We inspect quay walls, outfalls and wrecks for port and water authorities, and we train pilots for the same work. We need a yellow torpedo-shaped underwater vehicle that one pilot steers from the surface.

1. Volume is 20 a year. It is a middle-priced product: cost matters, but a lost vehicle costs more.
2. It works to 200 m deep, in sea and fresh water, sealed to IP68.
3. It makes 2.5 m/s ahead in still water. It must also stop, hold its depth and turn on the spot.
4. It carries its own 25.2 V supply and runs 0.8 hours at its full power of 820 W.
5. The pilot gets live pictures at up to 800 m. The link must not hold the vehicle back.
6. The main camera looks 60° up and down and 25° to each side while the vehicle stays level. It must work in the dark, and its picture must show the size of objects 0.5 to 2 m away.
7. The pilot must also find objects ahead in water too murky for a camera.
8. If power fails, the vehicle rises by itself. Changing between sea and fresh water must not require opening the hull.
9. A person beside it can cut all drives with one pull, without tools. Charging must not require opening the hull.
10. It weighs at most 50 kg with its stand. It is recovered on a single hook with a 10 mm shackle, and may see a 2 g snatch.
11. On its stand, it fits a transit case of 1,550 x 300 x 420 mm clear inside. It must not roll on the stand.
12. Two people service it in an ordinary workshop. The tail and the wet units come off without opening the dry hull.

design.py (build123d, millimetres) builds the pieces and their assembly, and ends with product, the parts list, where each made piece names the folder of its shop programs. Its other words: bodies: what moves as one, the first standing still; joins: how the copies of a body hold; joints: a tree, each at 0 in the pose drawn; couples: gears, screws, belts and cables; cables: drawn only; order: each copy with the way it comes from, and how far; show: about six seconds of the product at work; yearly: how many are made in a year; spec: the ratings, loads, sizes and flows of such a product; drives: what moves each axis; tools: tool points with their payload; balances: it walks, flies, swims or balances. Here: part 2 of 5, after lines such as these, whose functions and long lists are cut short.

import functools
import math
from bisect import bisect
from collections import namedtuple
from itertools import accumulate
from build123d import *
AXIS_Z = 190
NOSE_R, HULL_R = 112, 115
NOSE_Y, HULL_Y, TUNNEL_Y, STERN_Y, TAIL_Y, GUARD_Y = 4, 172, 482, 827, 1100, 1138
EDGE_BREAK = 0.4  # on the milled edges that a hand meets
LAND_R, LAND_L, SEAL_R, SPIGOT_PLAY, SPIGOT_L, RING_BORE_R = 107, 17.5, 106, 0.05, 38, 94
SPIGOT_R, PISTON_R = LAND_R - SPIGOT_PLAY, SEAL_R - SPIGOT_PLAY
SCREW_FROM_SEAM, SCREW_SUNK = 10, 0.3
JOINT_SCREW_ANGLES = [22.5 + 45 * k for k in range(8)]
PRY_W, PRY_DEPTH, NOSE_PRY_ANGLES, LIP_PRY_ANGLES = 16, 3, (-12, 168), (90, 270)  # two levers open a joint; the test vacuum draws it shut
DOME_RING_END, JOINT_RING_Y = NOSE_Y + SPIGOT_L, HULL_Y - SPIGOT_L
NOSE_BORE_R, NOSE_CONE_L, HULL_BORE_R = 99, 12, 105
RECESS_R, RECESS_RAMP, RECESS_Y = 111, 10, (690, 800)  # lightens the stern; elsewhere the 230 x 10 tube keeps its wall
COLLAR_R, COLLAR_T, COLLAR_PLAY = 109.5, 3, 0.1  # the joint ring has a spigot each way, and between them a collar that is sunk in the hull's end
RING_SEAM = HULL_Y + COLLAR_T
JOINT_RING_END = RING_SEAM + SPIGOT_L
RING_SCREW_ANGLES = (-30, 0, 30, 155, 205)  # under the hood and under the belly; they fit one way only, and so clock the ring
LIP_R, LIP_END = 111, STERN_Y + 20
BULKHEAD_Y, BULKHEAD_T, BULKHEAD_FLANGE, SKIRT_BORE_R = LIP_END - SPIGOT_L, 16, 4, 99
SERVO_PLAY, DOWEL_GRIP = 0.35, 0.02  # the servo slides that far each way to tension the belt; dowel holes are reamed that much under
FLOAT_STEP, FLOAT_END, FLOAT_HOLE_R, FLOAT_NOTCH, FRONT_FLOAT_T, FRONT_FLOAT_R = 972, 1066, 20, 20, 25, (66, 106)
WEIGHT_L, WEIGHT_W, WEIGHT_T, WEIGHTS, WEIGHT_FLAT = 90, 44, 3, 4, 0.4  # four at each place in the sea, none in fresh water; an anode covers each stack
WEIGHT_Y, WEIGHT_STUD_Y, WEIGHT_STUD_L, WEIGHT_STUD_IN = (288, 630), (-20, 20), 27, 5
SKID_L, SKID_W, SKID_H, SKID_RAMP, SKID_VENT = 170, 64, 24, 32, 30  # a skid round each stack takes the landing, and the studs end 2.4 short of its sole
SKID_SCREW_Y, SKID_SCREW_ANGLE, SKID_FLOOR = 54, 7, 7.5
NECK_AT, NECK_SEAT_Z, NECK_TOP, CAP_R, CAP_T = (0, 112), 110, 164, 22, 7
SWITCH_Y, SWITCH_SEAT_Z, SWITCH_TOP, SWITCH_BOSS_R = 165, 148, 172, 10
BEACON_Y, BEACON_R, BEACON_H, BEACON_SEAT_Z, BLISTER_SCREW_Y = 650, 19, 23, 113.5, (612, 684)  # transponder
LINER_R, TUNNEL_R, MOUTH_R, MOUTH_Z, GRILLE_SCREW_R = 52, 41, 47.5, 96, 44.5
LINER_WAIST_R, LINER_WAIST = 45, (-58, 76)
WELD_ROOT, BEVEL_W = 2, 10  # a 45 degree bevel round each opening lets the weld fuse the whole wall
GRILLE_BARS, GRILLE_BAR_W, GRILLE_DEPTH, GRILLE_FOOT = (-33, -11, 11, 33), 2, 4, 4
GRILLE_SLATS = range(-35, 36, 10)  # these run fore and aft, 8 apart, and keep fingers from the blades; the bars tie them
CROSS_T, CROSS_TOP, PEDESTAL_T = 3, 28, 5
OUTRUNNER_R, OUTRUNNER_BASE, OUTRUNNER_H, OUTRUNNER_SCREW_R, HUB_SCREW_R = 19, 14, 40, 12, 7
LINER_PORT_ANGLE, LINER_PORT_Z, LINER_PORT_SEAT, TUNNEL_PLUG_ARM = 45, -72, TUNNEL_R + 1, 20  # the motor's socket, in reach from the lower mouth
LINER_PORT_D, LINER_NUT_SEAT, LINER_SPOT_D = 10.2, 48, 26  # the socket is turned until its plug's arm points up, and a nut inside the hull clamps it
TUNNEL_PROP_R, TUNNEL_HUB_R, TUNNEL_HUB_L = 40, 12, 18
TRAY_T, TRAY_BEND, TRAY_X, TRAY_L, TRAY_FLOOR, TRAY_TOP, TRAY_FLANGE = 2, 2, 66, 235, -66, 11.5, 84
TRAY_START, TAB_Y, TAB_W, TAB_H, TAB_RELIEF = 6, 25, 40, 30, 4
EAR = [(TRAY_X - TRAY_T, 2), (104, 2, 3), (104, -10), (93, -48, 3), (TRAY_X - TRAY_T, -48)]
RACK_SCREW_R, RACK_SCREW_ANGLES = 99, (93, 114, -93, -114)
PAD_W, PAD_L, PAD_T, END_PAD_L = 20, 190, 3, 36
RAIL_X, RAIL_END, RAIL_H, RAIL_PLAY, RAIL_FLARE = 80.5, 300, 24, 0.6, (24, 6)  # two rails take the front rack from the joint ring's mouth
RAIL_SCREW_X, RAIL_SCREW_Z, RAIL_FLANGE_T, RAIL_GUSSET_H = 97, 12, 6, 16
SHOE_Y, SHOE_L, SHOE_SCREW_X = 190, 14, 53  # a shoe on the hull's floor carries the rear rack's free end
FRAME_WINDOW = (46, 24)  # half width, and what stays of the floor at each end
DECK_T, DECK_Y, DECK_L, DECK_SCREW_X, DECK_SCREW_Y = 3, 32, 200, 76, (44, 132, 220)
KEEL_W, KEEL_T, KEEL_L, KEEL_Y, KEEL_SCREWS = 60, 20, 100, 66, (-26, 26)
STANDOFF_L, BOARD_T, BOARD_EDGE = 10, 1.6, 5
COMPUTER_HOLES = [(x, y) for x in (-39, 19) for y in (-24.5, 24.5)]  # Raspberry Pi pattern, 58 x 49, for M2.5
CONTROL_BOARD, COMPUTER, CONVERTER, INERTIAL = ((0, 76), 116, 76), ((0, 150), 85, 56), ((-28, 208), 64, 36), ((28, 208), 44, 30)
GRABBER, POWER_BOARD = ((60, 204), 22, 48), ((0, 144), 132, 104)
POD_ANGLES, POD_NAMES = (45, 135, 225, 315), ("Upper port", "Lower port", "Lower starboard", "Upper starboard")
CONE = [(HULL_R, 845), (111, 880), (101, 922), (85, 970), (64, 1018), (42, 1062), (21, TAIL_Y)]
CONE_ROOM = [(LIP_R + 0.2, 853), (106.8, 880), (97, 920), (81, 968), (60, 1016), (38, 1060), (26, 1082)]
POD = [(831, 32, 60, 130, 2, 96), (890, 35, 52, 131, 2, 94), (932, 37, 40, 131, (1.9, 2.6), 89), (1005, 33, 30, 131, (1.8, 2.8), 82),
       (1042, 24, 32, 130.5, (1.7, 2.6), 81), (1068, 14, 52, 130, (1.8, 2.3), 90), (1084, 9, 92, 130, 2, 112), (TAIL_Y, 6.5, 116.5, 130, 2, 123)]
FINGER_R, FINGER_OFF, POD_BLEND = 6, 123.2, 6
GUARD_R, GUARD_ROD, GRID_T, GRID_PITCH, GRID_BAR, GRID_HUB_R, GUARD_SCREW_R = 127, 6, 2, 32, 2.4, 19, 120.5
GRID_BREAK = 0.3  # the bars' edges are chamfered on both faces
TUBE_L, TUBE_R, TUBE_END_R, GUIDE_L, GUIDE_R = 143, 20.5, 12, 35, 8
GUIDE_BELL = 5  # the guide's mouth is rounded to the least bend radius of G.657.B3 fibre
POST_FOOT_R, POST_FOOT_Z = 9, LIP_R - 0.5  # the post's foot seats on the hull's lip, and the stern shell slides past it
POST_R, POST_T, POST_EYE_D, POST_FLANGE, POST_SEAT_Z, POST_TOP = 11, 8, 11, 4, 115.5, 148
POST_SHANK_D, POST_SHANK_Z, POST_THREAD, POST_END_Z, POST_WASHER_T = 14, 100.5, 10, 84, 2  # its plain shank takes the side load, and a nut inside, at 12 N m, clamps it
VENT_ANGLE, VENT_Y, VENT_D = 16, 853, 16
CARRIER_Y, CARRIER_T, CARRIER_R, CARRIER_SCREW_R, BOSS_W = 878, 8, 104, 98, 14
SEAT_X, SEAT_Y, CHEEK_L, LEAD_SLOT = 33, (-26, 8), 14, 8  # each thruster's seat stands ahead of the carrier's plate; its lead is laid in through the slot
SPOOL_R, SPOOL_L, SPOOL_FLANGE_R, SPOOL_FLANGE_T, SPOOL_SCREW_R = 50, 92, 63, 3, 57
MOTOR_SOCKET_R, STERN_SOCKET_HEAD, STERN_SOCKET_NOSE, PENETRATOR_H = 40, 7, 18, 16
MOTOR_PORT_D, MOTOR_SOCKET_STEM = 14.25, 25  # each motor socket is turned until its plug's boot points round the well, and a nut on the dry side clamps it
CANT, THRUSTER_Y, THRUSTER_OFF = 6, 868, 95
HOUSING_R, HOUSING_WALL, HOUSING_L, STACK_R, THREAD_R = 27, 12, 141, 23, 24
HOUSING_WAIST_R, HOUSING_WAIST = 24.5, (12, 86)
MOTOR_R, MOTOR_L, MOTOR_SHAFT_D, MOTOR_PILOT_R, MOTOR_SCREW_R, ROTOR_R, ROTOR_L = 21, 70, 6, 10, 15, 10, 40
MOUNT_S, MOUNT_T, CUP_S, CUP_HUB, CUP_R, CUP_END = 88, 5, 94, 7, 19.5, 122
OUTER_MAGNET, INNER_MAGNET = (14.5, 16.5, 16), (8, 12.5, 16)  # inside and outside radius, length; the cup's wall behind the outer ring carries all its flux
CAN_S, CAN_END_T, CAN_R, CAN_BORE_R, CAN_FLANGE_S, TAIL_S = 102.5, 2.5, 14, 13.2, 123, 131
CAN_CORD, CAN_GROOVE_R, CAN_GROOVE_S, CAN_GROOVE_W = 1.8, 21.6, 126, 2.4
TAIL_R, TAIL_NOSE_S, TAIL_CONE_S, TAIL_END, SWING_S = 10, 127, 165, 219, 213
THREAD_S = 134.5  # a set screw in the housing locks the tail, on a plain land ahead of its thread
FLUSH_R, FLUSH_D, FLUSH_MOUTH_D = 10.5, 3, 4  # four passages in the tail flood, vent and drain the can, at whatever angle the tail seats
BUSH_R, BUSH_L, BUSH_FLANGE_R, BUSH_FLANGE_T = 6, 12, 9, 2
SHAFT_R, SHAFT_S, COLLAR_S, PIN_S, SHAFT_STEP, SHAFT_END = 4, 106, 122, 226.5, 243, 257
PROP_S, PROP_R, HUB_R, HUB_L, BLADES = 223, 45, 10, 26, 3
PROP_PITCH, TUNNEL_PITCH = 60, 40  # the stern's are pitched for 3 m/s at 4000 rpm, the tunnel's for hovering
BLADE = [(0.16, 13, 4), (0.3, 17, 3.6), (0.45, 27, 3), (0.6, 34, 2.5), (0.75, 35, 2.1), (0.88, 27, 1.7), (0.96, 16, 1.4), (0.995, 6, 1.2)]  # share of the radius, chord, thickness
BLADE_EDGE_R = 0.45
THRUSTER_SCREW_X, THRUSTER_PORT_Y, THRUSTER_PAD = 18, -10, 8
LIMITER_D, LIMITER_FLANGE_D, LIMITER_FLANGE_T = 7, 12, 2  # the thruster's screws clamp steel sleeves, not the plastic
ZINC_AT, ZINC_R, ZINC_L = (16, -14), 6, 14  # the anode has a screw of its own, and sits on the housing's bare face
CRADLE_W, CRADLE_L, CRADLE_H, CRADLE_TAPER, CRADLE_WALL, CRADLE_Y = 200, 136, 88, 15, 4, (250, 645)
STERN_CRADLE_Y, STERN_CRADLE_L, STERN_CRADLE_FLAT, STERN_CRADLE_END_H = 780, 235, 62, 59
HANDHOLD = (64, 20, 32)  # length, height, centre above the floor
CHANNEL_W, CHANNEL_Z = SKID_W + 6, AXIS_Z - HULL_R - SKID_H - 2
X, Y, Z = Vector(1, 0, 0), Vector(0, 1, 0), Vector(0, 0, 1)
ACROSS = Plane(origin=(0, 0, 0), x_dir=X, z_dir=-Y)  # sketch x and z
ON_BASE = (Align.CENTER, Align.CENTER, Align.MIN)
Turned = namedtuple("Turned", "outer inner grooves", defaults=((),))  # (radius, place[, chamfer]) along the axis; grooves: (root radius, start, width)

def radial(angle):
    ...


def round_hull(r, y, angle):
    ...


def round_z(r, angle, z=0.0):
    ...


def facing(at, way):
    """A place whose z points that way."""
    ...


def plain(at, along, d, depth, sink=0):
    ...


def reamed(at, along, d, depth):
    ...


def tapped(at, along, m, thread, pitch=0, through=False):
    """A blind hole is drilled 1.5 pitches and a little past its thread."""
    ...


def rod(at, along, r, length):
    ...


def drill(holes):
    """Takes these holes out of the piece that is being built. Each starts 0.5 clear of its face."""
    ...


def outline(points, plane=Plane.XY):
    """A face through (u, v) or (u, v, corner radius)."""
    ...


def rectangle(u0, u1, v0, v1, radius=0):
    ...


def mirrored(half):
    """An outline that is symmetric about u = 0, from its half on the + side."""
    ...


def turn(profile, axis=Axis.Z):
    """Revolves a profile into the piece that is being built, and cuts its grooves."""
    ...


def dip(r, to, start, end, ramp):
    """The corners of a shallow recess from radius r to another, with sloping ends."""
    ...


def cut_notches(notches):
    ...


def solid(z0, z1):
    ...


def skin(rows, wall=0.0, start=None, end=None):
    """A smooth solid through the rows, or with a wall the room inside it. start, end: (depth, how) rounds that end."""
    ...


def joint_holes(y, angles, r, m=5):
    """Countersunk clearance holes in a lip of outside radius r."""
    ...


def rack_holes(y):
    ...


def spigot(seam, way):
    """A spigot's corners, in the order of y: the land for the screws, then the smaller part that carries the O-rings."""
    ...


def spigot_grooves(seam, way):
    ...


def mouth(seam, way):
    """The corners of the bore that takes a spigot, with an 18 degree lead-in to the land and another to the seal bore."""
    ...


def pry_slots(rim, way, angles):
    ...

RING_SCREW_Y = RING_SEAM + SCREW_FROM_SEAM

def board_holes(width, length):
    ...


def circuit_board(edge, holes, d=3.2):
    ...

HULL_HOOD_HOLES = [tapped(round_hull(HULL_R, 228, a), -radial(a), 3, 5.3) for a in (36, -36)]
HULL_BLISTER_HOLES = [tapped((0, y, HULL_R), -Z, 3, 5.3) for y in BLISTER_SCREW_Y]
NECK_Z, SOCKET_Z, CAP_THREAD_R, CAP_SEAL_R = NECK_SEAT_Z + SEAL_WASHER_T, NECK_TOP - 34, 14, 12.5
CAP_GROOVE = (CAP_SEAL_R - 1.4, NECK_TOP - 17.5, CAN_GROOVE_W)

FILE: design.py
CAP = Turned([(CAP_SEAL_R - 0.08, NECK_TOP - 20, 0.6), (CAP_SEAL_R - 0.08, NECK_TOP - 8), (CAP_THREAD_R, NECK_TOP - 8, 0.8), (CAP_THREAD_R, NECK_TOP),
              (CAP_R, NECK_TOP, 0.3), (CAP_R, NECK_TOP + CAP_T, 1.5)], solid(NECK_TOP - 20, NECK_TOP + CAP_T), [CAP_GROOVE, (13.3, NECK_TOP - 2, 2)])
CAP_HOLES = [plain((i * 8, k * 8, NECK_TOP + CAP_T), -Z, 4, 4) for i in (1, -1) for k in (1, -1)]


def make_service_cap():
    with BuildPart() as cap:
        turn(CAP)
        drill(CAP_HOLES)
    return cap.part


SWITCH_STEM, SWITCH_MAGNET = 35, (8, 25)
MAGNET_FLOOR = SWITCH_MAGNET[1] + 1 - SWITCH_STEM  # 1 of epoxy keeps the sea off the magnet
SWITCH_BORE_R, SWITCH_GROOVE = 6.03, (4.5, -6.5, CAN_GROOVE_W)  # an O-ring, squeezed 15%, holds the key against about 10 N
SWITCH_KEY = Turned([(5.97, -SWITCH_STEM, 0.9), (5.97, 0), (7.5, 0, 0.3), (7.5, 5, 1), (4, 5), (4, SWITCH_TOP - SWITCH_SEAT_Z, 1.5)],
                    [(SWITCH_MAGNET[0] / 2 + 0.05, -SWITCH_STEM), (SWITCH_MAGNET[0] / 2 + 0.05, MAGNET_FLOOR), *solid(MAGNET_FLOOR, SWITCH_TOP - SWITCH_SEAT_Z)],
                    [SWITCH_GROOVE])
SWITCH_KEY_HOLE = plain((4, 0, SWITCH_TOP - SWITCH_SEAT_Z - 7), -X, 3, 8)  # for a lanyard


def make_magnet_key():
    with BuildPart() as key:
        turn(SWITCH_KEY)
        drill([SWITCH_KEY_HOLE])
    return key.part


# ---------------------------------------------------------------- Hull and tunnel

HULL_RECESS = dip(HULL_BORE_R, RECESS_R, *RECESS_Y, RECESS_RAMP)
HULL = Turned(
    [(HULL_R, HULL_Y, 1), (HULL_R, STERN_Y, 0.5), (LIP_R, STERN_Y), (LIP_R, LIP_END, 0.8)],
    [(COLLAR_R, HULL_Y, 0.5), (COLLAR_R, RING_SEAM), *mouth(RING_SEAM, 1), (SEAL_R, JOINT_RING_END + 1), (HULL_BORE_R, JOINT_RING_END + 3), *HULL_RECESS,
     (HULL_BORE_R, BULKHEAD_Y - 6), (SEAL_R, BULKHEAD_Y - 4), *mouth(LIP_END, -1)])
STERN_SCREW_Y = STERN_Y + SCREW_FROM_SEAM
HULL_RING_HOLES = joint_holes(RING_SCREW_Y, RING_SCREW_ANGLES, HULL_R)
LIP_HOLES = [plain(round_hull(LIP_R, STERN_SCREW_Y, a), -radial(a), 4.5, 5) for a in JOINT_SCREW_ANGLES]
LIP_POST_HOLE = plain((0, STERN_SCREW_Y, POST_FOOT_Z), -Z, POST_SHANK_D + 0.25, 5, sink=POST_SHANK_D + 1.2)
LIP_SCREW_ANGLES = [90, 180, 270]  # these keep the bulkhead in while the stern is off
LIP_SUNK_HOLES = joint_holes(STERN_SCREW_Y, LIP_SCREW_ANGLES, LIP_R, 4)
BEACON_PORT = (28, tapped((0, BEACON_Y, BEACON_SEAT_Z), -Z, 14, 9.5, 1.5, True))
HULL_SPOT_FACES = [(BEACON_PORT[0], BEACON_PORT[1].at), (2 * POST_FOOT_R + 0.6, LIP_POST_HOLE.at)]
LIP_NOTCHES = pry_slots(LIP_END, -1, LIP_PRY_ANGLES)
WEIGHT_Z = WEIGHT_FLAT - HULL_R
WEIGHT_HOLES = [tapped((0, y + u, WEIGHT_Z), Z, 4, WEIGHT_STUD_IN + 0.5) for y in WEIGHT_Y for u in WEIGHT_STUD_Y]
WEIGHT_FLAT_L, WEIGHT_FLAT_W = WEIGHT_L + 14, 20
LINER_HOLE_R = LINER_R + 0.15


def skid_holes(y):
    return [tapped(round_hull(HULL_R, y + k * SKID_SCREW_Y, a), -radial(a), 4, 5.6) for k in (1, -1) for a in (180 - SKID_SCREW_ANGLE, 180 + SKID_SCREW_ANGLE)]


HULL_SKID_HOLES = [h for y in WEIGHT_Y for h in skid_holes(y)]
HULL_HOLES = [BEACON_PORT[1], LIP_POST_HOLE, *LIP_HOLES, *LIP_SUNK_HOLES, *HULL_RING_HOLES, *HULL_HOOD_HOLES, *HULL_BLISTER_HOLES, *WEIGHT_HOLES, *HULL_SKID_HOLES]


def bevel_foot(angle):
    """The bevel's lower edge follows the opening's saddle, 1 inside it and 1 under the root face's top."""
    at = round_z(LINER_HOLE_R - 1, angle)
    return at + Z * (math.sqrt((HULL_BORE_R + WELD_ROOT) ** 2 - round_z(LINER_HOLE_R, angle).X ** 2) - 1)


def funnel(foot, width):
    """A funnel that rises from such an edge at 45 degrees, along its steepest lines."""
    feet, lips = [], []
    for a in range(0, 360, 10):
        rise = (foot(a + 1).Z - foot(a - 1).Z) / (math.radians(2) * foot(0).X)
        feet.append(foot(a))
        lips.append(feet[-1] + round_z(width, a + math.degrees(math.asin(rise)), width))
    loops = [[(p.X, p.Y, foot(0).Z - 2) for p in feet], feet, lips, [(p.X, p.Y, HULL_R + 10) for p in lips]]
    return Solid.make_loft([Wire([Edge.make_spline([Vector(p) for p in loop], periodic=True, parameters=list(range(37)))]) for loop in loops], ruled=True)


def weld_groove():
    return funnel(bevel_foot, BEVEL_W)


def make_hull_tube():
    with BuildPart() as hull:
        turn(HULL, Axis.Y)
        add(rod((0, TUNNEL_Y, -HULL_R - 1), Z, LINER_HOLE_R, 2 * HULL_R + 2), mode=Mode.SUBTRACT)
        for a in (0, 180):
            add(Pos(0, TUNNEL_Y, 0) * Rot(0, a, 0) * weld_groove(), mode=Mode.SUBTRACT)
        add([rod(at, Z, d / 2, 5) for d, at in HULL_SPOT_FACES], mode=Mode.SUBTRACT)
        with BuildSketch(Plane.XY.offset(WEIGHT_Z)):
            with Locations(*((0, y) for y in WEIGHT_Y)):
                SlotOverall(WEIGHT_FLAT_L, WEIGHT_FLAT_W, rotation=90)
        extrude(amount=-1, mode=Mode.SUBTRACT)
        cut_notches(LIP_NOTCHES)
        drill(HULL_HOLES)
    return hull.part


def make_skid():
    """A ramped shoe with a window for a stack of weights. The air leaves the window by a vent on each side."""
    side = mirrored([(SKID_L / 2, 10 - HULL_R), (SKID_L / 2, -HULL_R - 2), (SKID_L / 2 - SKID_RAMP, -HULL_R - SKID_H, 20)])
    with BuildPart() as skid:
        extrude(outline(side, Plane.YZ), SKID_W / 2, both=True)
        fillet([e for f in skid.faces().filter_by(Axis.X) for e in f.edges() if e.center().Z < -HULL_R - 2], 3)
        add(rod((0, -SKID_L, 0), Y, HULL_R + 0.05, 2 * SKID_L), mode=Mode.SUBTRACT)
        add(rod((0, -SKID_VENT / 2, 0), Y, HULL_R + 5, SKID_VENT), mode=Mode.SUBTRACT)
        with BuildSketch():
            SlotOverall(WEIGHT_L + 2, WEIGHT_W + 2, rotation=90)
        extrude(amount=-HULL_R - SKID_H, mode=Mode.SUBTRACT)
        for h in skid_holes(0):
            drill([plain(h.at, -h.along, 4.5, SKID_H), plain(h.at - h.along * (SKID_FLOOR + 0.5), -h.along, 8.5, SKID_H)])
    return skid.part


def make_weld_filler():
    """What the welder lays in a groove and dresses flush."""
    with BuildPart() as bead:
        add(weld_groove())
        add(rod((0, 0, 0), Z, LINER_R, 2 * HULL_R), mode=Mode.SUBTRACT)
        add(rod((0, -80, 0), Y, HULL_R - 0.02, 160), mode=Mode.INTERSECT)
    return bead.part


FLOOR_STEP, SADDLE_R = CROSS_T - MOUTH_Z, HULL_R - 0.01
LINER_DIP = dip(LINER_R, LINER_WAIST_R, *LINER_WAIST, RECESS_RAMP)
LINER = Turned([(LINER_R, -HULL_R), *LINER_DIP, (LINER_R, HULL_R)],
               [(MOUTH_R, -HULL_R), (MOUTH_R, FLOOR_STEP), (TUNNEL_R, FLOOR_STEP, 0.5), (TUNNEL_R, MOUTH_Z, 0.5), (MOUTH_R, MOUTH_Z), (MOUTH_R, HULL_R)])
QUARTERS = (0, 90, 180, 270)
LINER_TOP_HOLES = [tapped(round_z(GRILLE_SCREW_R, a, MOUTH_Z), -Z, 3, 7) for a in QUARTERS]
LINER_FLOOR_HOLES = [tapped(round_z(GRILLE_SCREW_R, a, FLOOR_STEP), Z, 3, 6) for a in QUARTERS]
LINER_PORT = plain(round_z(LINER_NUT_SEAT, LINER_PORT_ANGLE, LINER_PORT_Z), -round_z(1, LINER_PORT_ANGLE), LINER_PORT_D, LINER_NUT_SEAT - LINER_PORT_SEAT + 0.5)
LINER_FLAT, LINER_FLAT_TOP = rectangle(LINER_PORT_SEAT - 16, LINER_PORT_SEAT, -15, 15, 5.2), LINER_PORT_Z + 10


def mouth_foot(angle):
    """The foot of the chamfer round each mouth, drawn on 1 into the bore. It also leads the grille in."""
    return round_z(MOUTH_R - 1, angle, math.sqrt(SADDLE_R ** 2 - round_z(MOUTH_R, angle).X ** 2) - EDGE_BREAK - 1)


def make_tunnel_liner():
    with BuildPart() as liner:
        turn(LINER)
        add(rod((0, -60, 0), Y, SADDLE_R, 120), mode=Mode.INTERSECT)
        for a in (0, 180):
            add(Rot(0, a, 0) * funnel(mouth_foot, 3), mode=Mode.SUBTRACT)
        extrude(Rot(0, 0, LINER_PORT_ANGLE) * outline(LINER_FLAT, Plane.XY.offset(LINER_FLAT_TOP)), LINER_FLAT_TOP - FLOOR_STEP, dir=-Z, mode=Mode.SUBTRACT)
        add(rod(LINER_PORT.at, -LINER_PORT.along, LINER_SPOT_D / 2, 5), mode=Mode.SUBTRACT)
        drill([*LINER_TOP_HOLES, *LINER_FLOOR_HOLES, LINER_PORT])
    return liner.part


def make_grille():
    with BuildPart() as bars:
        with Locations(*((u, 0, MOUTH_Z) for u in GRILLE_SLATS)):
            Box(GRILLE_BAR_W, 2 * MOUTH_R, 25, align=ON_BASE)
        with Locations(*((0, u, MOUTH_Z) for u in GRILLE_BARS)):
            Box(2 * MOUTH_R, GRILLE_BAR_W, 25, align=ON_BASE)
        add(rod((0, -60, 0), Y, HULL_R - GRILLE_DEPTH, 120), mode=Mode.SUBTRACT)
        add(rod((0, 0, 0), Z, TUNNEL_R + 2, 130), mode=Mode.INTERSECT)
    with BuildPart() as grille:
        turn(Turned([(MOUTH_R - 0.25, MOUTH_Z, 0.6), (MOUTH_R - 0.25, HULL_R + 1)], [(TUNNEL_R, MOUTH_Z), (TUNNEL_R, HULL_R + 1)]))
        add(bars.part)
        with Locations((0, 0, MOUTH_Z)), PolarLocations(GRILLE_SCREW_R - 3, 4):
            Box(6, 10, 25, align=ON_BASE)
        add(rod((0, -60, 0), Y, HULL_R - 0.3, 120), mode=Mode.INTERSECT)
        with Locations((0, 0, MOUTH_Z + GRILLE_FOOT)), PolarLocations(GRILLE_SCREW_R + 0.8, 4):
            Box(8, 6.4, 25, align=ON_BASE, mode=Mode.SUBTRACT)
        drill([plain(h.at, Z, 3.4, GRILLE_FOOT) for h in LINER_TOP_HOLES])
    return grille.part


CROSS_MOTOR_HOLES = [plain(round_z(OUTRUNNER_SCREW_R, a + 45, CROSS_TOP - PEDESTAL_T), Z, 3.4, PEDESTAL_T) for a in QUARTERS]


def make_motor_cross():
    vane = [(0, -60), (TUNNEL_R - 8, -MOUTH_Z), (TUNNEL_R - 0.3, -MOUTH_Z), (TUNNEL_R - 0.3, 5), (OUTRUNNER_R - 1, CROSS_TOP - 1), (0, CROSS_TOP - 1)]
    with BuildPart() as cross:
        turn(Turned([(MOUTH_R - 0.25, -MOUTH_Z), (MOUTH_R - 0.25, FLOOR_STEP, 0.5)], [(TUNNEL_R - 2, -MOUTH_Z), (TUNNEL_R - 2, FLOOR_STEP)]))
        for a in QUARTERS:
            extrude(Rot(0, 0, a) * outline(vane, ACROSS), CROSS_T / 2, both=True)
        add(rod((0, 0, CROSS_TOP), -Z, OUTRUNNER_R, PEDESTAL_T))
        drill(CROSS_MOTOR_HOLES + [plain(h.at, -Z, 3.4, CROSS_T) for h in LINER_FLOOR_HOLES])
    return cross.part


def lens(chord, thickness):
    """A blade's section: two arcs between round edges."""
    u, r = chord / 2 - BLADE_EDGE_R, BLADE_EDGE_R
    ring = [(u, r), (0, thickness / 2), (-u, r), (-u - r, 0), (-u, -r), (0, -thickness / 2), (u, -r), (u + r, 0), (u, r)]
    return Wire([Edge.make_three_point_arc(*ring[k:k + 3]) for k in range(0, 8, 2)])


def blades(radius, pitch, height, hand):
    """Round-tipped blades of even pitch, with sections that work alike both ways."""
    sections = []
    for share, chord, thickness in BLADE:
        r = share * radius
        slope = hand * math.atan(pitch / (2 * math.pi * max(r, 12)))
        sections.append(Plane(origin=(r, 0, height), x_dir=(0, math.cos(slope), math.sin(slope)), z_dir=X) * lens(chord * radius / PROP_R, thickness))
    blade = Solid.make_loft(sections)
    return [blade.rotate(Axis.Z, k * 360 / BLADES) for k in range(BLADES)]


def make_tunnel_propeller():
    with BuildPart() as propeller:
        turn(Turned([(TUNNEL_HUB_R, 0), (TUNNEL_HUB_R, TUNNEL_HUB_L, 1)], solid(0, TUNNEL_HUB_L)))
        add(blades(TUNNEL_PROP_R, TUNNEL_PITCH, TUNNEL_HUB_L / 2, 1))
        drill([plain((0, 0, 0), Z, 6.3, 5)])
        for i in (1, -1):
            drill([plain((0, i * HUB_SCREW_R, 0), Z, 3.4, TUNNEL_HUB_L), plain((0, i * HUB_SCREW_R, TUNNEL_HUB_L), -Z, 6, 3.5)])
    return propeller.part


# ---------------------------------------------------------------- Racks

BEND_OUT, TRAY_IN, FLOOR_TOP = TRAY_BEND + TRAY_T, TRAY_X - TRAY_T, TRAY_FLOOR + TRAY_T
TRAY_END, NOTCH_END = TRAY_L - TRAY_START, TAB_Y + BEND_OUT + 2
TRAY_EAR_HOLES = [plain(round_hull(RACK_SCREW_R, 0, a), Y, 4.8, TRAY_T) for a in RACK_SCREW_ANGLES]
TRAY_NUT_HOLES = [plain((i * DECK_SCREW_X, y, TRAY_TOP), -Z, 5.4, TRAY_T) for i in (1, -1) for y in DECK_SCREW_Y]
TRAY_KEEL_HOLES = [plain((0, KEEL_Y + y, FLOOR_TOP), -Z, 5.5, TRAY_T) for y in KEEL_SCREWS]
FRAME_SHOE_HOLES = [plain((i * SHOE_SCREW_X, SHOE_Y, FLOOR_TOP), -Z, 3.8, TRAY_T) for i in (1, -1)]
FLOOR_WINDOW = rectangle(-FRAME_WINDOW[0], FRAME_WINDOW[0], TRAY_START + FRAME_WINDOW[1], TRAY_END - FRAME_WINDOW[1], 12)


def channel():
    """A bent channel with a flange each side for a deck, and two ears for the ring that carries it."""
    outside = [(TRAY_X, TRAY_FLOOR, BEND_OUT), (TRAY_X, TRAY_TOP - TRAY_T, TRAY_BEND), (TRAY_FLANGE, TRAY_TOP - TRAY_T)]
    inside = [(TRAY_FLANGE, TRAY_TOP), (TRAY_IN, TRAY_TOP, BEND_OUT), (TRAY_IN, FLOOR_TOP, TRAY_BEND)]
    with BuildPart() as ear:
        plan = [(TRAY_IN, TRAY_START), (TRAY_IN, 0, BEND_OUT), (110, 0), (110, TRAY_T), (TRAY_X, TRAY_T, TRAY_BEND), (TRAY_X, TRAY_START)]
        extrude(outline(plan), 60, both=True)
        extrude(outline(EAR, ACROSS), TRAY_START, dir=Y, mode=Mode.INTERSECT)
    with BuildPart() as part:
        extrude(outline(mirrored(outside + inside), ACROSS.offset(-TRAY_START)), TRAY_END - TRAY_START, dir=Y)
        add(ear.part)
        mirror(ear.part, about=Plane.YZ)
        drill(TRAY_EAR_HOLES + TRAY_NUT_HOLES)
    return part.part


def make_rear_frame():
    with BuildPart() as frame:
        add(channel())
        extrude(outline(FLOOR_WINDOW), 70, dir=-Z, mode=Mode.SUBTRACT)
        drill(FRAME_SHOE_HOLES)
    return frame.part


def make_tray():
    with BuildPart() as tray:
        add(channel())
        extrude(outline(rectangle(-TAB_W / 2 - TAB_RELIEF, TAB_W / 2 + TAB_RELIEF, 0, NOTCH_END)), 70, dir=-Z, mode=Mode.SUBTRACT)
        for face, root, way in ((TAB_Y, NOTCH_END, 1), (TRAY_L, TRAY_END, -1)):
            tab = [(root, TRAY_FLOOR), (face, TRAY_FLOOR, BEND_OUT), (face, TRAY_FLOOR + TAB_H), (face + way * TRAY_T, TRAY_FLOOR + TAB_H),
                   (face + way * TRAY_T, FLOOR_TOP, TRAY_BEND), (root, FLOOR_TOP)]
            extrude(outline(tab, Plane.YZ), TAB_W / 2, both=True)
        drill(TRAY_KEEL_HOLES)
    return tray.part


def make_rack_rail():
    """A bar with a flared slot for the rack's flange and deck. It passes through the joint ring and is screwed to its aft face."""
    mouth_y, flange_y, outside = JOINT_RING_Y + 1, JOINT_RING_END, RAIL_SCREW_X + 3
    back = RAIL_X + 9.5
    gusset = [(back, flange_y), (outside, flange_y), (outside, flange_y + 20), (back, RAIL_END)]
    floor, half, (flare_l, flare) = TRAY_FLANGE + RAIL_PLAY, (TRAY_T + DECK_T + RAIL_PLAY) / 2, RAIL_FLARE
    with BuildPart() as rail:
        extrude(outline(rectangle(RAIL_X, back, mouth_y, RAIL_END)), RAIL_H / 2, both=True)
        extrude(outline(gusset), RAIL_GUSSET_H / 2, both=True)
        extrude(outline(rectangle(RAIL_X + 6, outside, -RAIL_SCREW_Z - 3.5, RAIL_SCREW_Z + 3.5, 3), ACROSS.offset(-flange_y)), RAIL_FLANGE_T, dir=Y)
        slots = [outline(rectangle(RAIL_X - 1, floor + more / 2, -half - more, half + more), ACROSS.offset(-y)) for y, more in ((mouth_y, flare), (mouth_y + flare_l, 0), (RAIL_END, 0))]
        loft(slots, ruled=True, mode=Mode.SUBTRACT)
        drill([plain((RAIL_SCREW_X, flange_y, k * RAIL_SCREW_Z), Y, 3.3, RAIL_FLANGE_T) for k in (1, -1)])
    return rail.part


def make_rack_shoe():
    """An arch under the rear frame; bilge water passes between its feet."""
    side = mirrored([(SHOE_SCREW_X - 8, -HULL_R), (SHOE_SCREW_X + 8, -HULL_R), (SHOE_SCREW_X + 8, TRAY_FLOOR)])
    arch = [(8 - SHOE_SCREW_X, TRAY_FLOOR - 6, 6), (SHOE_SCREW_X - 8, TRAY_FLOOR - 6, 6)]
    with BuildPart() as shoe:
        extrude(outline(side + arch, ACROSS), SHOE_L / 2, both=True)
        turn_r = HULL_BORE_R - 0.25
        revolve(outline(mirrored([(SHOE_L / 2, 0), (SHOE_L / 2, turn_r - 1.5), (SHOE_L / 2 - 3, turn_r)]), Plane.YZ), axis=Axis.Y, mode=Mode.INTERSECT)
        drill([plain((h.at.X, 0, TRAY_FLOOR), -Z, 2.8, 13) for h in FRAME_SHOE_HOLES])
    return shoe.part


def posts(board, pair=False):
    """Where a board's standoffs stand on its deck; a pair stands on its long axis."""
    (x, y), width, length = board
    ends = [(i * (width / 2 - BOARD_EDGE), 0) if width > length else (0, i * (length / 2 - BOARD_EDGE)) for i in (1, -1)]
    return [(x + u, y + v) for u, v in (ends if pair else board_holes(width, length))]


FRONT_POSTS = posts(CONTROL_BOARD) + posts(CONVERTER, True) + posts(INERTIAL, True) + posts(GRABBER, True)
COMPUTER_POSTS = [(COMPUTER[0][0] + u, COMPUTER[0][1] + v) for u, v in COMPUTER_HOLES]
REAR_POSTS = posts(POWER_BOARD)


def deck(standoffs):
    with BuildPart() as plate:
        extrude(outline(rectangle(-TRAY_FLANGE, TRAY_FLANGE, DECK_Y, DECK_Y + DECK_L, 6)), DECK_T, dir=Z)
        drill([plain((h.at.X, h.at.Y, 0), Z, 4.5, DECK_T) for h in TRAY_NUT_HOLES])
        drill([plain((*p, 0), Z, 4.2, DECK_T) for p in standoffs])
    return plate.part


def make_front_deck():
    return deck(FRONT_POSTS + COMPUTER_POSTS)


def make_rear_deck():
    return deck(REAR_POSTS)


def rubber_pad(length):
    with BuildPart() as pad:
        extrude(outline(rectangle(-PAD_W / 2, PAD_W / 2, -length / 2, length / 2, 3)), PAD_T, dir=Z)
    return pad.part


def make_battery_pad():
    return rubber_pad(PAD_L)


def make_end_pad():
    return rubber_pad(END_PAD_L)


KEEL_HOLES = [tapped((0, y, 0), -Z, 5, 10) for y in KEEL_SCREWS]


def make_keel_weight():
    with BuildPart() as weight:
        Box(KEEL_W, KEEL_L, KEEL_T, align=(Align.CENTER, Align.CENTER, Align.MAX))
        drill(KEEL_HOLES)
    return weight.part


def board_edge(board):
    _, width, length = board
    return rectangle(-width / 2, width / 2, -length / 2, length / 2, 3)


def make_control_board():
    return circuit_board(board_edge(CONTROL_BOARD), board_holes(*CONTROL_BOARD[1:]))


def make_power_board():
    return circuit_board(board_edge(POWER_BOARD), board_holes(*POWER_BOARD[1:]))


# ---------------------------------------------------------------- Stern

WET_Y, RIM_END = BULKHEAD_Y + BULKHEAD_T, LIP_END + BULKHEAD_FLANGE
BULKHEAD = Turned([*spigot(LIP_END, -1), (LIP_R - 0.1, LIP_END), (LIP_R - 0.1, RIM_END, 1)],
                  [*solid(BULKHEAD_Y, WET_Y), (SKIRT_BORE_R, WET_Y, 3), (SKIRT_BORE_R, RIM_END, 1)], spigot_grooves(LIP_END, -1))
BULKHEAD_RADIAL = [tapped(round_hull(SPIGOT_R, STERN_SCREW_Y, a), -radial(a), 4, 8.5, through=True) for a in JOINT_SCREW_ANGLES + LIP_SCREW_ANGLES]

BULKHEAD_POST_HOLE = reamed((0, STERN_SCREW_Y, SPIGOT_R), -Z, POST_SHANK_D, 10)
BULKHEAD_FLAT, BULKHEAD_FLAT_Y = rectangle(-16, 16, SKIRT_BORE_R - 16, SKIRT_BORE_R, 5.2), WET_Y + 1  # for the post's washer
BULKHEAD_PORTS = [*(plain(round_hull(MOTOR_SOCKET_R, BULKHEAD_Y, a), Y, MOTOR_PORT_D, BULKHEAD_T) for a in QUARTERS), tapped(Y * BULKHEAD_Y, Y, 12, BULKHEAD_T, 1.5, True)]
BULKHEAD_RACK_HOLES = rack_holes(BULKHEAD_Y)


def make_bulkhead():
    with BuildPart() as bulkhead:
        turn(BULKHEAD, Axis.Y)
        extrude(outline(BULKHEAD_FLAT, ACROSS.offset(-BULKHEAD_FLAT_Y)), RIM_END - BULKHEAD_FLAT_Y, dir=Y, mode=Mode.SUBTRACT)
        drill([*BULKHEAD_RADIAL, BULKHEAD_POST_HOLE, *BULKHEAD_PORTS, *BULKHEAD_RACK_HOLES])
    return bulkhead.part


POST_H, POST_FOOT, POST_SHANK, POST_END = (z - POST_SEAT_Z for z in (POST_TOP, POST_FOOT_Z, POST_SHANK_Z, POST_END_Z))
POST_EYE_Z, POST_SHANK_R, POST_RELIEF = POST_H - POST_R, POST_SHANK_D / 2 - 0.025, 2.5
POST = Turned([(POST_THREAD / 2, POST_END, 1), (POST_THREAD / 2, POST_SHANK), (POST_SHANK_R, POST_SHANK, 0.5), (POST_SHANK_R, POST_FOOT), (POST_FOOT_R, POST_FOOT),
               (POST_FOOT_R, 0), (POST_R, 0, 0.3), (POST_R, POST_EYE_Z)], solid(POST_END, POST_EYE_Z), [(3.9, POST_SHANK - POST_RELIEF, POST_RELIEF)])
POST_EYE = [plain((i * POST_T / 2, 0, POST_EYE_Z), -i * X, POST_EYE_D, POST_T, sink=POST_EYE_D + 2) for i in (1, -1)]  # takes a 10 shackle


def make_recovery_post():
    """A lifting eye, clamped with the eye fore and aft, the way the hanging vehicle pulls."""
    with BuildPart() as post:
        turn(POST)
        with Locations((0, 0, POST_EYE_Z)):
            Sphere(POST_R, arc_size1=0, align=ON_BASE)
        for i in (1, -1):
            extrude(outline(rectangle(i * POST_T / 2, i * 20, -20, 20), Plane.XY.offset(POST_FLANGE)), POST_H, dir=Z, mode=Mode.SUBTRACT)
        drill(POST_EYE[:1])
        drill([POST_EYE[1]._replace(depth=1)])
    return post.part


THRUSTER = Plane(origin=(0, THRUSTER_Y, THRUSTER_OFF), x_dir=-X, z_dir=(0, math.cos(math.radians(CANT)), -math.sin(math.radians(CANT))))
PODS = [Rot(0, a, 0) * THRUSTER.location for a in POD_ANGLES]
SHELL_SCREW_HOLES = joint_holes(STERN_SCREW_Y, JOINT_SCREW_ANGLES, HULL_R, 4)
CARRIER_HOLES = [plain(round_hull(CARRIER_SCREW_R, CARRIER_Y, a), Y, 4.6, CARRIER_T) for a in QUARTERS]
SPOOL_HOLES = [plain(round_hull(SPOOL_SCREW_R, CARRIER_Y, a), Y, 5, CARRIER_T) for a in QUARTERS]
GUARD_HOLES = [plain(round_hull(GUARD_SCREW_R, GUARD_Y + GRID_T / 2, a), -Y, 3.2, GRID_T) for a in POD_ANGLES]
TUBE_THREAD_L = TAIL_Y - CONE_ROOM[-1][1]


def cone(points, slope):
    """Half the section of the tail: straight from the seam, then curving in."""
    (r, _), (end_r, end_y) = points[0], points[-1]
    curve = Edge.make_spline([Vector(*p) for p in points], [Y, Vector(-slope, 1)])
    return Face(Wire([curve, *Wire.make_polygon([(end_r, end_y), (0, end_y), (0, STERN_Y), (r, STERN_Y), points[0]], close=False).edges()]))


def thruster_pocket():
    """Room for a thruster to slide in along the hull and swing out into its pod about its tail."""
    slots = []
    for s, r in ((-3, HOUSING_R + 0.6), (HOUSING_L + 4, HOUSING_R + 0.6), (TAIL_CONE_S + 3, TAIL_R + 0.8), (SWING_S - 3, TAIL_R + 0.8)):
        swing = (SWING_S - s) * math.tan(math.radians(CANT))
        with BuildSketch(Plane.XY.offset(s)) as slot:
            with Locations((0, -swing / 2)):
                SlotCenterToCenter(swing, 2 * r, rotation=90)
        slots.append(slot.sketch.face().outer_wire())
    return Solid.make_loft(slots, ruled=True).fuse(rod((0, 0, SWING_S - 6), Z, TAIL_R + 0.45, 14))


def make_stern_shell():
    with BuildPart() as pod:
        add(skin(POD, start=(40, "dome")))
        add(THRUSTER * Solid.make_cone(24, 13.5, 60, Plane.XY.offset(SWING_S + 3 - 60)))
        add(rod((0, TAIL_Y - 1, FINGER_OFF), Y, FINGER_R, GUARD_Y - GRID_T / 2 - TAIL_Y + 1))
    with BuildPart() as room:
        revolve(cone(CONE_ROOM, 0.55), axis=Axis.Y)
        for a in QUARTERS:
            boss = outline(rectangle(-BOSS_W / 2, BOSS_W / 2, CARRIER_SCREW_R - BOSS_W / 2, HULL_R, 3), ACROSS.offset(-CARRIER_Y - CARRIER_T))
            extrude(Rot(0, a, 0) * boss, 90, dir=Y, mode=Mode.SUBTRACT)
    pocket = thruster_pocket()
    with BuildPart() as shell:
        revolve(cone(CONE, 0.56), axis=Axis.Y)
        add([pod.part.rotate(Axis.Y, a) for a in POD_ANGLES])
        fillet(shell.edges(Select.NEW), POD_BLEND)
        add(room.part, mode=Mode.SUBTRACT)
        add([place * pocket for place in PODS], mode=Mode.SUBTRACT)
        add(Solid.make_torus(GUARD_R, GUARD_ROD / 2 + 0.3, ACROSS.offset(-GUARD_Y)), mode=Mode.SUBTRACT)
        with BuildSketch(Plane.XY.offset(POST_SEAT_Z)):
            with Locations((0, STERN_Y)):
                SlotCenterToCenter(2 * SCREW_FROM_SEAM, 2 * POST_FOOT_R + 0.8, rotation=90)
        extrude(amount=-7, mode=Mode.SUBTRACT)
        drill([*SHELL_SCREW_HOLES, plain((0, TAIL_Y, 0), -Y, 20.4, TUBE_THREAD_L + 1)])
        drill([plain(round_hull(HULL_R, VENT_Y, a), -radial(a), VENT_D, 6) for a in (VENT_ANGLE, 180 + VENT_ANGLE)])
        drill([plain(h.at + Y * CARRIER_T, Y, 3.4, 15) for h in CARRIER_HOLES] + [plain(h.at - Y * GRID_T, -Y, 2.3, 13) for h in GUARD_HOLES])
    return shell.part


def thruster_ways(y):
    """Four slots, open outward, that clear the thrusters as far back as y."""
    inner = THRUSTER_OFF - (y - THRUSTER_Y) * math.tan(math.radians(CANT))
    with BuildSketch(mode=Mode.PRIVATE) as ways:
        with PolarLocations(inner + 15, 4, start_angle=45):
            SlotCenterToCenter(30, 2 * HOUSING_R + 2)
    return ways.sketch


CARRIER_END = CARRIER_Y + CARRIER_T


def make_thruster_carrier():
    """A plate with four seats. Ways and slots are open to the rim, so that it goes in over thrusters whose plugs are already moulded on."""
    with BuildPart() as seat:
        extrude(outline(rectangle(-SEAT_X, SEAT_X, *SEAT_Y, 3), Plane.XY.offset(-THRUSTER_PAD)), THRUSTER_PAD + CHEEK_L + 3, dir=Z)
        extrude(outline(rectangle(-HOUSING_R - 1, HOUSING_R + 1, -40, 40)), CHEEK_L + 3, dir=Z, mode=Mode.SUBTRACT)
        extrude(outline(rectangle(-LEAD_SLOT / 2, LEAD_SLOT / 2, THRUSTER_PORT_Y, 40)), THRUSTER_PAD, dir=-Z, mode=Mode.SUBTRACT)
        extrude(outline(rectangle(0, ZINC_AT[0], ZINC_AT[1] - 4, ZINC_AT[1] + 6)), THRUSTER_PAD, dir=-Z, mode=Mode.SUBTRACT)
        drill([plain(HOUSING_PORT.at, -Z, 20.4, THRUSTER_PAD), *(plain(h.at, -Z, LIMITER_D + 0.3, THRUSTER_PAD) for h in HOUSING_SCREW_HOLES)])
        drill([plain(HOUSING_ANODE_HOLE.at, -Z, 2 * ZINC_R + 1.5, THRUSTER_PAD)])
    ways = ACROSS.offset(-CARRIER_Y) * thruster_ways(CARRIER_END)
    with BuildPart() as carrier:
        add(rod(Y * CARRIER_Y, Y, CARRIER_R + 1, CARRIER_T))
        extrude(ways, CARRIER_T, dir=Y, mode=Mode.SUBTRACT)
        add([place * seat.part for place in PODS])
        add(rod(Y * CARRIER_END, -Y, CARRIER_R, 50), mode=Mode.INTERSECT)
        drill([plain(Y * CARRIER_Y, Y, 2 * SPOOL_R + 0.6, CARRIER_T), *CARRIER_HOLES, *SPOOL_HOLES])
    return carrier.part


# Floats of closed-cell polyurethane, 290 kg/m3, for 300 m. They fill the tail between the thrusters and come out with the carrier.
FLOAT_STEP_R, FLOAT_WAYS_Y = 78, THRUSTER_Y + HOUSING_L + 3
OUTER_FLOAT = Turned([(CARRIER_R, CARRIER_END), (CONE_ROOM[2][0] - 1.5, CONE_ROOM[2][1]), (FLOAT_STEP_R, FLOAT_STEP)], [(SPOOL_R + 1, CARRIER_END), (SPOOL_R + 1, FLOAT_STEP)])
INNER_FLOAT = Turned([(FLOAT_STEP_R, FLOAT_STEP), (CONE_ROOM[4][0] - 1.5, CONE_ROOM[4][1]), (33, FLOAT_END)], [(FLOAT_HOLE_R, FLOAT_STEP), (FLOAT_HOLE_R, FLOAT_END)])
FLOAT_NOTCH_R = CARRIER_SCREW_R + 1


def make_inner_float():
    ways = ACROSS.offset(-FLOAT_STEP) * thruster_ways(FLOAT_WAYS_Y)
    with BuildPart() as plug:
        turn(INNER_FLOAT, Axis.Y)
        extrude(ways, FLOAT_END - FLOAT_STEP, dir=Y, mode=Mode.SUBTRACT)
    return plug.part


def make_outer_float():
    ways = ACROSS.offset(-CARRIER_END) * thruster_ways(FLOAT_STEP)
    with BuildPart() as ring:
        turn(OUTER_FLOAT, Axis.Y)
        extrude(ways, FLOAT_STEP - CARRIER_END, dir=Y, mode=Mode.SUBTRACT)
        with BuildSketch(ACROSS.offset(-CARRIER_END)):  # notches for the shell's bosses
            with PolarLocations(FLOAT_NOTCH_R + 10, 4):
                SlotCenterToCenter(20, FLOAT_NOTCH)
        extrude(amount=CARRIER_END - FLOAT_STEP, mode=Mode.SUBTRACT)
    return ring.part


def make_front_float():
    """It lies on the carrier's face between two seats, with a notch for the carrier's screw."""
    with BuildPart() as wedge:
        with BuildSketch():
            Circle(FRONT_FLOAT_R[1])
            Circle(FRONT_FLOAT_R[0], mode=Mode.SUBTRACT)
            add(Rot(0, 0, 45) * outline(rectangle(SEAT_X + 1, HULL_R, SEAT_X + 1, HULL_R)), mode=Mode.INTERSECT)
            with Locations((0, CARRIER_SCREW_R + 10)):
                SlotCenterToCenter(20, 12, rotation=90, mode=Mode.SUBTRACT)
        extrude(amount=FRONT_FLOAT_T)
    return wedge.part


def make_guard_ring():
    with BuildPart() as ring:
        Torus(GUARD_R, GUARD_ROD / 2)
    return ring.part


def make_guard_grid():
    bars, edge = [k * GRID_PITCH for k in range(-3, 4)], GUARD_R - GUARD_ROD / 2
    with BuildPart() as grid:
        with BuildSketch():
            with Locations(*((u, 0) for u in bars)):
                Rectangle(GRID_BAR, 2 * GUARD_R)
            with Locations(*((0, u) for u in bars)):
                Rectangle(2 * GUARD_R, GRID_BAR)
            with PolarLocations(GUARD_SCREW_R, 4, start_angle=45):
                Rectangle(13, 46)
            Circle(GRID_HUB_R + 3)
            Circle(edge, mode=Mode.INTERSECT)
            Circle(GRID_HUB_R, mode=Mode.SUBTRACT)
        extrude(amount=GRID_T)
        welded = [e for e in grid.edges().filter_by(GeomType.CIRCLE) if e.radius > GUARD_SCREW_R and e.length > GRID_PITCH]  # the pads' rims
        chamfer([e for f in grid.faces().filter_by(Axis.Z) for e in f.edges() if e not in welded], GRID_BREAK)
        drill([plain(round_z(GUARD_SCREW_R, a), Z, 3.2, GRID_T) for a in POD_ANGLES])
    return grid.part


TUBE_NUT_H, TUBE_BORE_R, TUBE_MOUTH_R, TUBE_STEP = 10, 5.1, 6.25, 60
TUBE_STEM, GUIDE_STEM = TUBE_THREAD_L + TUBE_NUT_H + 3, 27
TUBE = Turned([(10, -TUBE_STEM, 1), (10, 0), (TUBE_R, 0, 0.3), (TUBE_R, 4), (TUBE_END_R, TUBE_L, 1)],
              [(TUBE_MOUTH_R, -TUBE_STEM, 1), (TUBE_MOUTH_R, TUBE_STEP), (TUBE_BORE_R, TUBE_STEP + 0.4), (TUBE_BORE_R, TUBE_L - GUIDE_STEM - 3), (6, TUBE_L - GUIDE_STEM - 3),
               (6, TUBE_L)], [(9, -3, 3)])
GUIDE = Turned([(6, -GUIDE_STEM, 1), (6, 0), (GUIDE_R, 0), (GUIDE_R, GUIDE_L, 0.8)], [(2, -GUIDE_STEM, 2), (2, GUIDE_L)], [(4.8, -3, 3)])


def make_fibre_tube():
    with BuildPart() as tube:
        turn(TUBE)
    return tube.part


def make_fibre_guide():
    with BuildPart() as guide:
        turn(GUIDE)
        fillet(guide.faces().sort_by(Axis.Z)[-1].inner_wires()[0].edges(), GUIDE_BELL)
    return guide.part


# ---------------------------------------------------------------- Stern thruster

HOUSING_DIP = dip(HOUSING_R, HOUSING_WAIST_R, *HOUSING_WAIST, 5)
HOUSING = Turned([(HOUSING_R, 0, 1), *HOUSING_DIP, (HOUSING_R, HOUSING_L, 0.3)],
                 [*solid(0, HOUSING_WALL), (MOTOR_R + 0.3, HOUSING_WALL), (MOTOR_R + 0.3, MOUNT_S), (STACK_R, MOUNT_S), (STACK_R, TAIL_S - 2),
                  (STACK_R + 0.5, TAIL_S - 0.5), (THREAD_R + 0.1, TAIL_S - 0.5), (THREAD_R + 0.1, THREAD_S), (THREAD_R, THREAD_S), (THREAD_R, HOUSING_L)])
HOUSING_SCREW_HOLES = [tapped((i * THRUSTER_SCREW_X, 0, 0), Z, 4, 7.2) for i in (1, -1)]
HOUSING_ANODE_HOLE = tapped((*ZINC_AT, 0), Z, 4, 7.2)
HOUSING_PORT = tapped((0, THRUSTER_PORT_Y, 0), Z, 10, HOUSING_WALL, through=True)
HOUSING_SET_HOLE = tapped((0, -HOUSING_R, (TAIL_S + THREAD_S) / 2), Y, 3, HOUSING_R - THREAD_R, through=True)  # on the wet side of the can's O-ring


def make_thruster_housing():
    with BuildPart() as housing:
        turn(HOUSING)
        drill([*HOUSING_SCREW_HOLES, HOUSING_ANODE_HOLE, HOUSING_PORT, HOUSING_SET_HOLE])
    return housing.part


MOUNT_FLOOR = MOUNT_S + MOUNT_T
MOUNT = Turned([(STACK_R - 0.04, MOUNT_S, 0.4), (STACK_R - 0.04, CAN_FLANGE_S, 0.3)],
               [(MOTOR_PILOT_R + 0.02, MOUNT_S, 0.4), (MOTOR_PILOT_R + 0.02, MOUNT_FLOOR), (CUP_R + 1, MOUNT_FLOOR), (CUP_R + 1, CAN_FLANGE_S, 0.3)])
MOUNT_HOLES = [plain(round_z(MOTOR_SCREW_R, a + 45, MOUNT_FLOOR), -Z, 3.4, MOUNT_T, sink=6.9) for a in QUARTERS]
CUP_SET_S = CUP_S + CUP_HUB / 2
MOUNT_KEY_HOLE = plain((0, STACK_R, CUP_SET_S), -Y, 5, 4)  # the cup's set screw passes here


def make_motor_mount():
    with BuildPart() as mount:
        turn(MOUNT)
        drill([*MOUNT_HOLES, MOUNT_KEY_HOLE])
    return mount.part


CUP_FLOOR = CUP_S + CUP_HUB
CUP = Turned([(CUP_R, CUP_S, 0.4), (CUP_R, CUP_END, 0.3)],
             [(MOTOR_SHAFT_D / 2 + 0.01, CUP_S, 0.4), (MOTOR_SHAFT_D / 2 + 0.01, CUP_FLOOR), (CAN_R + 1.5, CUP_FLOOR), (CAN_R + 1.5, SHAFT_S),
              (OUTER_MAGNET[1] + 0.04, SHAFT_S), (OUTER_MAGNET[1] + 0.04, CUP_END, 0.4)])
CUP_SET_HOLE = tapped((0, CUP_R, CUP_SET_S), -Y, 4, CUP_R - 1.5, through=True)


def make_drive_cup():
    with BuildPart() as cup:
        turn(CUP)
        drill([CUP_SET_HOLE])
    return cup.part


CAN = Turned([(CAN_R, CAN_S, 0.4), (CAN_R, CAN_FLANGE_S), (STACK_R - 0.04, CAN_FLANGE_S, 0.5), (STACK_R - 0.04, TAIL_S, 0.3)],
             [*solid(CAN_S, CAN_S + CAN_END_T), (CAN_BORE_R, CAN_S + CAN_END_T), (CAN_BORE_R, TAIL_S, 0.4)], [(CAN_GROOVE_R, CAN_GROOVE_S, CAN_GROOVE_W)])


def make_sealing_can():
    with BuildPart() as can:
        turn(CAN)
    return can.part


TAIL = Turned([(CAN_BORE_R - 0.03, TAIL_NOSE_S, 0.4), (CAN_BORE_R - 0.03, TAIL_S), (STACK_R, TAIL_S, 0.3), (STACK_R, THREAD_S), (THREAD_R, THREAD_S + 1),
               (THREAD_R, HOUSING_L + 0.3), (HOUSING_R, HOUSING_L + 0.3), (HOUSING_R, HOUSING_L + 3), (TAIL_R, TAIL_CONE_S), (TAIL_R, TAIL_END, 0.5)],
              [(BUSH_R, TAIL_NOSE_S, 0.4), (BUSH_R, TAIL_END, 0.4)], [(THREAD_R - 0.7, HOUSING_L - 1.7, 2)])
TAIL_WATER_HOLE = plain((TAIL_R, 0, TAIL_CONE_S + 15), -X, 4, 2 * TAIL_R)  # floods the bushes and takes a hook spanner


def flush_passage(angle):
    """A hole square to the middle of the tail's cone, and a smaller one that meets it from the can's room."""
    rim, foot = (round_z(r, angle, s) for r, s in TAIL.outer[-3:-1])
    mouth, inward = (rim + foot) / 2, (foot - rim).cross(round_z(1, angle + 90)).normalized()
    run = (FLUSH_R - (HOUSING_R + TAIL_R) / 2) / inward.dot(round_z(1, angle))
    return plain(mouth, inward, FLUSH_MOUTH_D, run + FLUSH_D / 2), plain(round_z(FLUSH_R, angle, TAIL_NOSE_S), Z, FLUSH_D, (mouth + inward * run).Z - TAIL_NOSE_S)


TAIL_FLUSH_MOUTHS, TAIL_FLUSH_HOLES = zip(*(flush_passage(a + 45) for a in QUARTERS))


def make_thruster_tail():
    with BuildPart() as tail:
        turn(TAIL)
        drill([TAIL_WATER_HOLE, *TAIL_FLUSH_MOUTHS])
        add([facing(h.at + h.along * h.depth, h.along) * Solid.make_cone(h.d / 2, 0, 0.3 * h.d) for h in TAIL_FLUSH_MOUTHS], mode=Mode.SUBTRACT)  # the drill's points
        drill(TAIL_FLUSH_HOLES)
    return tail.part


BUSH = Turned([(BUSH_R + 0.03, -BUSH_L, 0.5), (BUSH_R + 0.03, 0), (BUSH_FLANGE_R, 0), (BUSH_FLANGE_R, BUSH_FLANGE_T, 0.3)],
              [(SHAFT_R + 0.075, -BUSH_L, 0.3), (SHAFT_R + 0.075, BUSH_FLANGE_T, 0.3)])  # pressing in and swelling take half of this play


def make_shaft_bush():
    with BuildPart() as bush:
        turn(BUSH)
    return bush.part


COLLAR_END = TAIL_NOSE_S - BUSH_FLANGE_T - 0.1
SHAFT = Turned([(INNER_MAGNET[0] - 0.04, SHAFT_S, 0.5), (INNER_MAGNET[0] - 0.04, COLLAR_S), (BUSH_FLANGE_R + 0.5, COLLAR_S), (BUSH_FLANGE_R + 0.5, COLLAR_END, 0.3),
                (SHAFT_R - 0.01, COLLAR_END), (SHAFT_R - 0.01, SHAFT_STEP, 0.4), (2.5, SHAFT_STEP), (2.5, SHAFT_END, 0.5)], solid(SHAFT_S, SHAFT_END), [(1.9, SHAFT_STEP, 1.5)])
SHAFT_PIN_HOLE = reamed((0, SHAFT_R, PIN_S), -Y, 3 - DOWEL_GRIP, 2 * SHAFT_R)


def make_propeller_shaft():
    with BuildPart() as shaft:
        turn(SHAFT)
        drill([SHAFT_PIN_HOLE])
    return shaft.part


def propeller(hand):
    with BuildPart() as screw:
        turn(Turned([(HUB_R, 0), (HUB_R, HUB_L - 6), (HUB_R - 3.5, HUB_L)], solid(0, HUB_L)))
        add(blades(PROP_R, PROP_PITCH, HUB_L / 2, hand))
        drill([plain((0, 0, 0), Z, 2 * SHAFT_R + 0.2, SHAFT_STEP - PROP_S), plain((0, 0, 0), Z, 5.4, HUB_L)])
        Box(3.2, 14.6, PIN_S - PROP_S + 1.7, align=ON_BASE, mode=Mode.SUBTRACT)
    return screw.part


def make_left_propeller():
    return propeller(-1)


def make_right_propeller():
    return propeller(1)


# ---------------------------------------------------------------- Cradles

def cradle(side, room, channel=False):
    """A hollow block with a saddle for the hull and a handhold in each flank. A skid lies in the channel and keeps the hull from rolling."""
    def trough(wall):
        return outline(rectangle(-CHANNEL_W / 2 - wall, CHANNEL_W / 2 + wall, CHANNEL_Z - wall, AXIS_Z, 4 + wall), ACROSS)
    middle = (side[0][0] + side[-1][0]) / 2
    with BuildPart() as hollow:
        extrude(outline(room, Plane.YZ), CRADLE_W / 2 - CRADLE_WALL, both=True)
        add(rod((0, -300, AXIS_Z), Y, HULL_R + CRADLE_WALL, 600), mode=Mode.SUBTRACT)
        if channel:
            extrude(trough(CRADLE_WALL), CRADLE_L, both=True, mode=Mode.SUBTRACT)
    with BuildPart() as block:
        extrude(outline(side, Plane.YZ), CRADLE_W / 2, both=True)
        fillet([e for f in block.faces().filter_by(Axis.X) for e in f.edges() if e.center().Z > 1], 3)
        add(rod((0, -300, AXIS_Z), Y, HULL_R + 0.02, 600), mode=Mode.SUBTRACT)
        add(hollow.part, mode=Mode.SUBTRACT)
        length, height, z = HANDHOLD
        extrude(outline(rectangle(middle - length / 2, middle + length / 2, z - height / 2, z + height / 2, 6), Plane.YZ), CRADLE_W, both=True, mode=Mode.SUBTRACT)
        if channel:
            extrude(trough(0), CRADLE_L, both=True, mode=Mode.SUBTRACT)
    return block.part


def make_cradle():
    def side(wall):
        return mirrored([(CRADLE_L / 2 - wall, 0), (CRADLE_L / 2 - CRADLE_TAPER - wall, CRADLE_H - wall, 8 - wall)])
    return cradle(side(0), side(CRADLE_WALL), channel=True)


def make_stern_cradle():
    def side(wall):
        return [(wall, 0), (4 + wall, CRADLE_H - wall, 8 - wall), (STERN_CRADLE_FLAT, CRADLE_H - wall, 20 - wall),
                (STERN_CRADLE_L - 4 - wall, STERN_CRADLE_END_H - wall, 8 - wall), (STERN_CRADLE_L - wall, 0)]
    return cradle(side(0), side(CRADLE_WALL))


# ---------------------------------------------------------------- Bought parts

def screw(d, length, head, key):
    """head: its outline from the shank up to the top face."""
    with BuildPart() as part:
        turn(Turned([(d / 2, -length, 0.1 * d), *head], solid(-length, head[-1][1])))
        with BuildSketch(Plane.XY.offset(head[-1][1])):
            RegularPolygon(key / 2, 6, major_radius=False)
        extrude(amount=-0.4 * d, mode=Mode.SUBTRACT)
    return part.part


HEADS = {2.5: (4.5, 2), 3: (5.5, 2.5), 4: (7, 3), 5: (8.5, 4)}  # ISO 4762: head and key


def cap_screw(d, length):
    r = HEADS[d][0] / 2
    return screw(d, length, [(d / 2, 0), (r, 0), (r, d, 0.1 * d)], HEADS[d][1])


def button_screw(d, length):
    return screw(d, length, [(d / 2, 0), (0.95 * d, 0), (0.95 * d, 0.08 * d), (0.8 * d, 0.3 * d), (0.42 * d, 0.55 * d)], 0.6 * d)


def sunk_screw(d, length):
    return screw(d, length, [(d / 2, -0.62 * d), (1.12 * d, 0)], 0.6 * d)


def set_screw(d, length):
    return screw(d, length, [(d / 2, 0)], 0.5 * d)


def tapping_screw(d, length):
    return screw(d, length, [(d / 2, 0), (0.95 * d, 0), (0.95 * d, 0.48 * d), (0.62 * d, 0.83 * d)], 0.55 * d)


def sleeve(inside, outside, z0, z1):
    with BuildPart() as part:
        turn(Turned([(outside, z0), (outside, z1)], [(inside, z0), (inside, z1)]))
    return part.part


def stepped(outer, bore=0.0):
    with BuildPart() as part:
        turn(Turned(outer, [(bore, outer[0][1]), (bore, outer[-1][1])]))
    return part.part


def dowel(d, length):
    return stepped([(d / 2, 0, 0.1 * d), (d / 2, length, 0.1 * d)])


def stud(d, length):
    return stepped([(d / 2, -length, 0.12 * d), (d / 2, 0)])
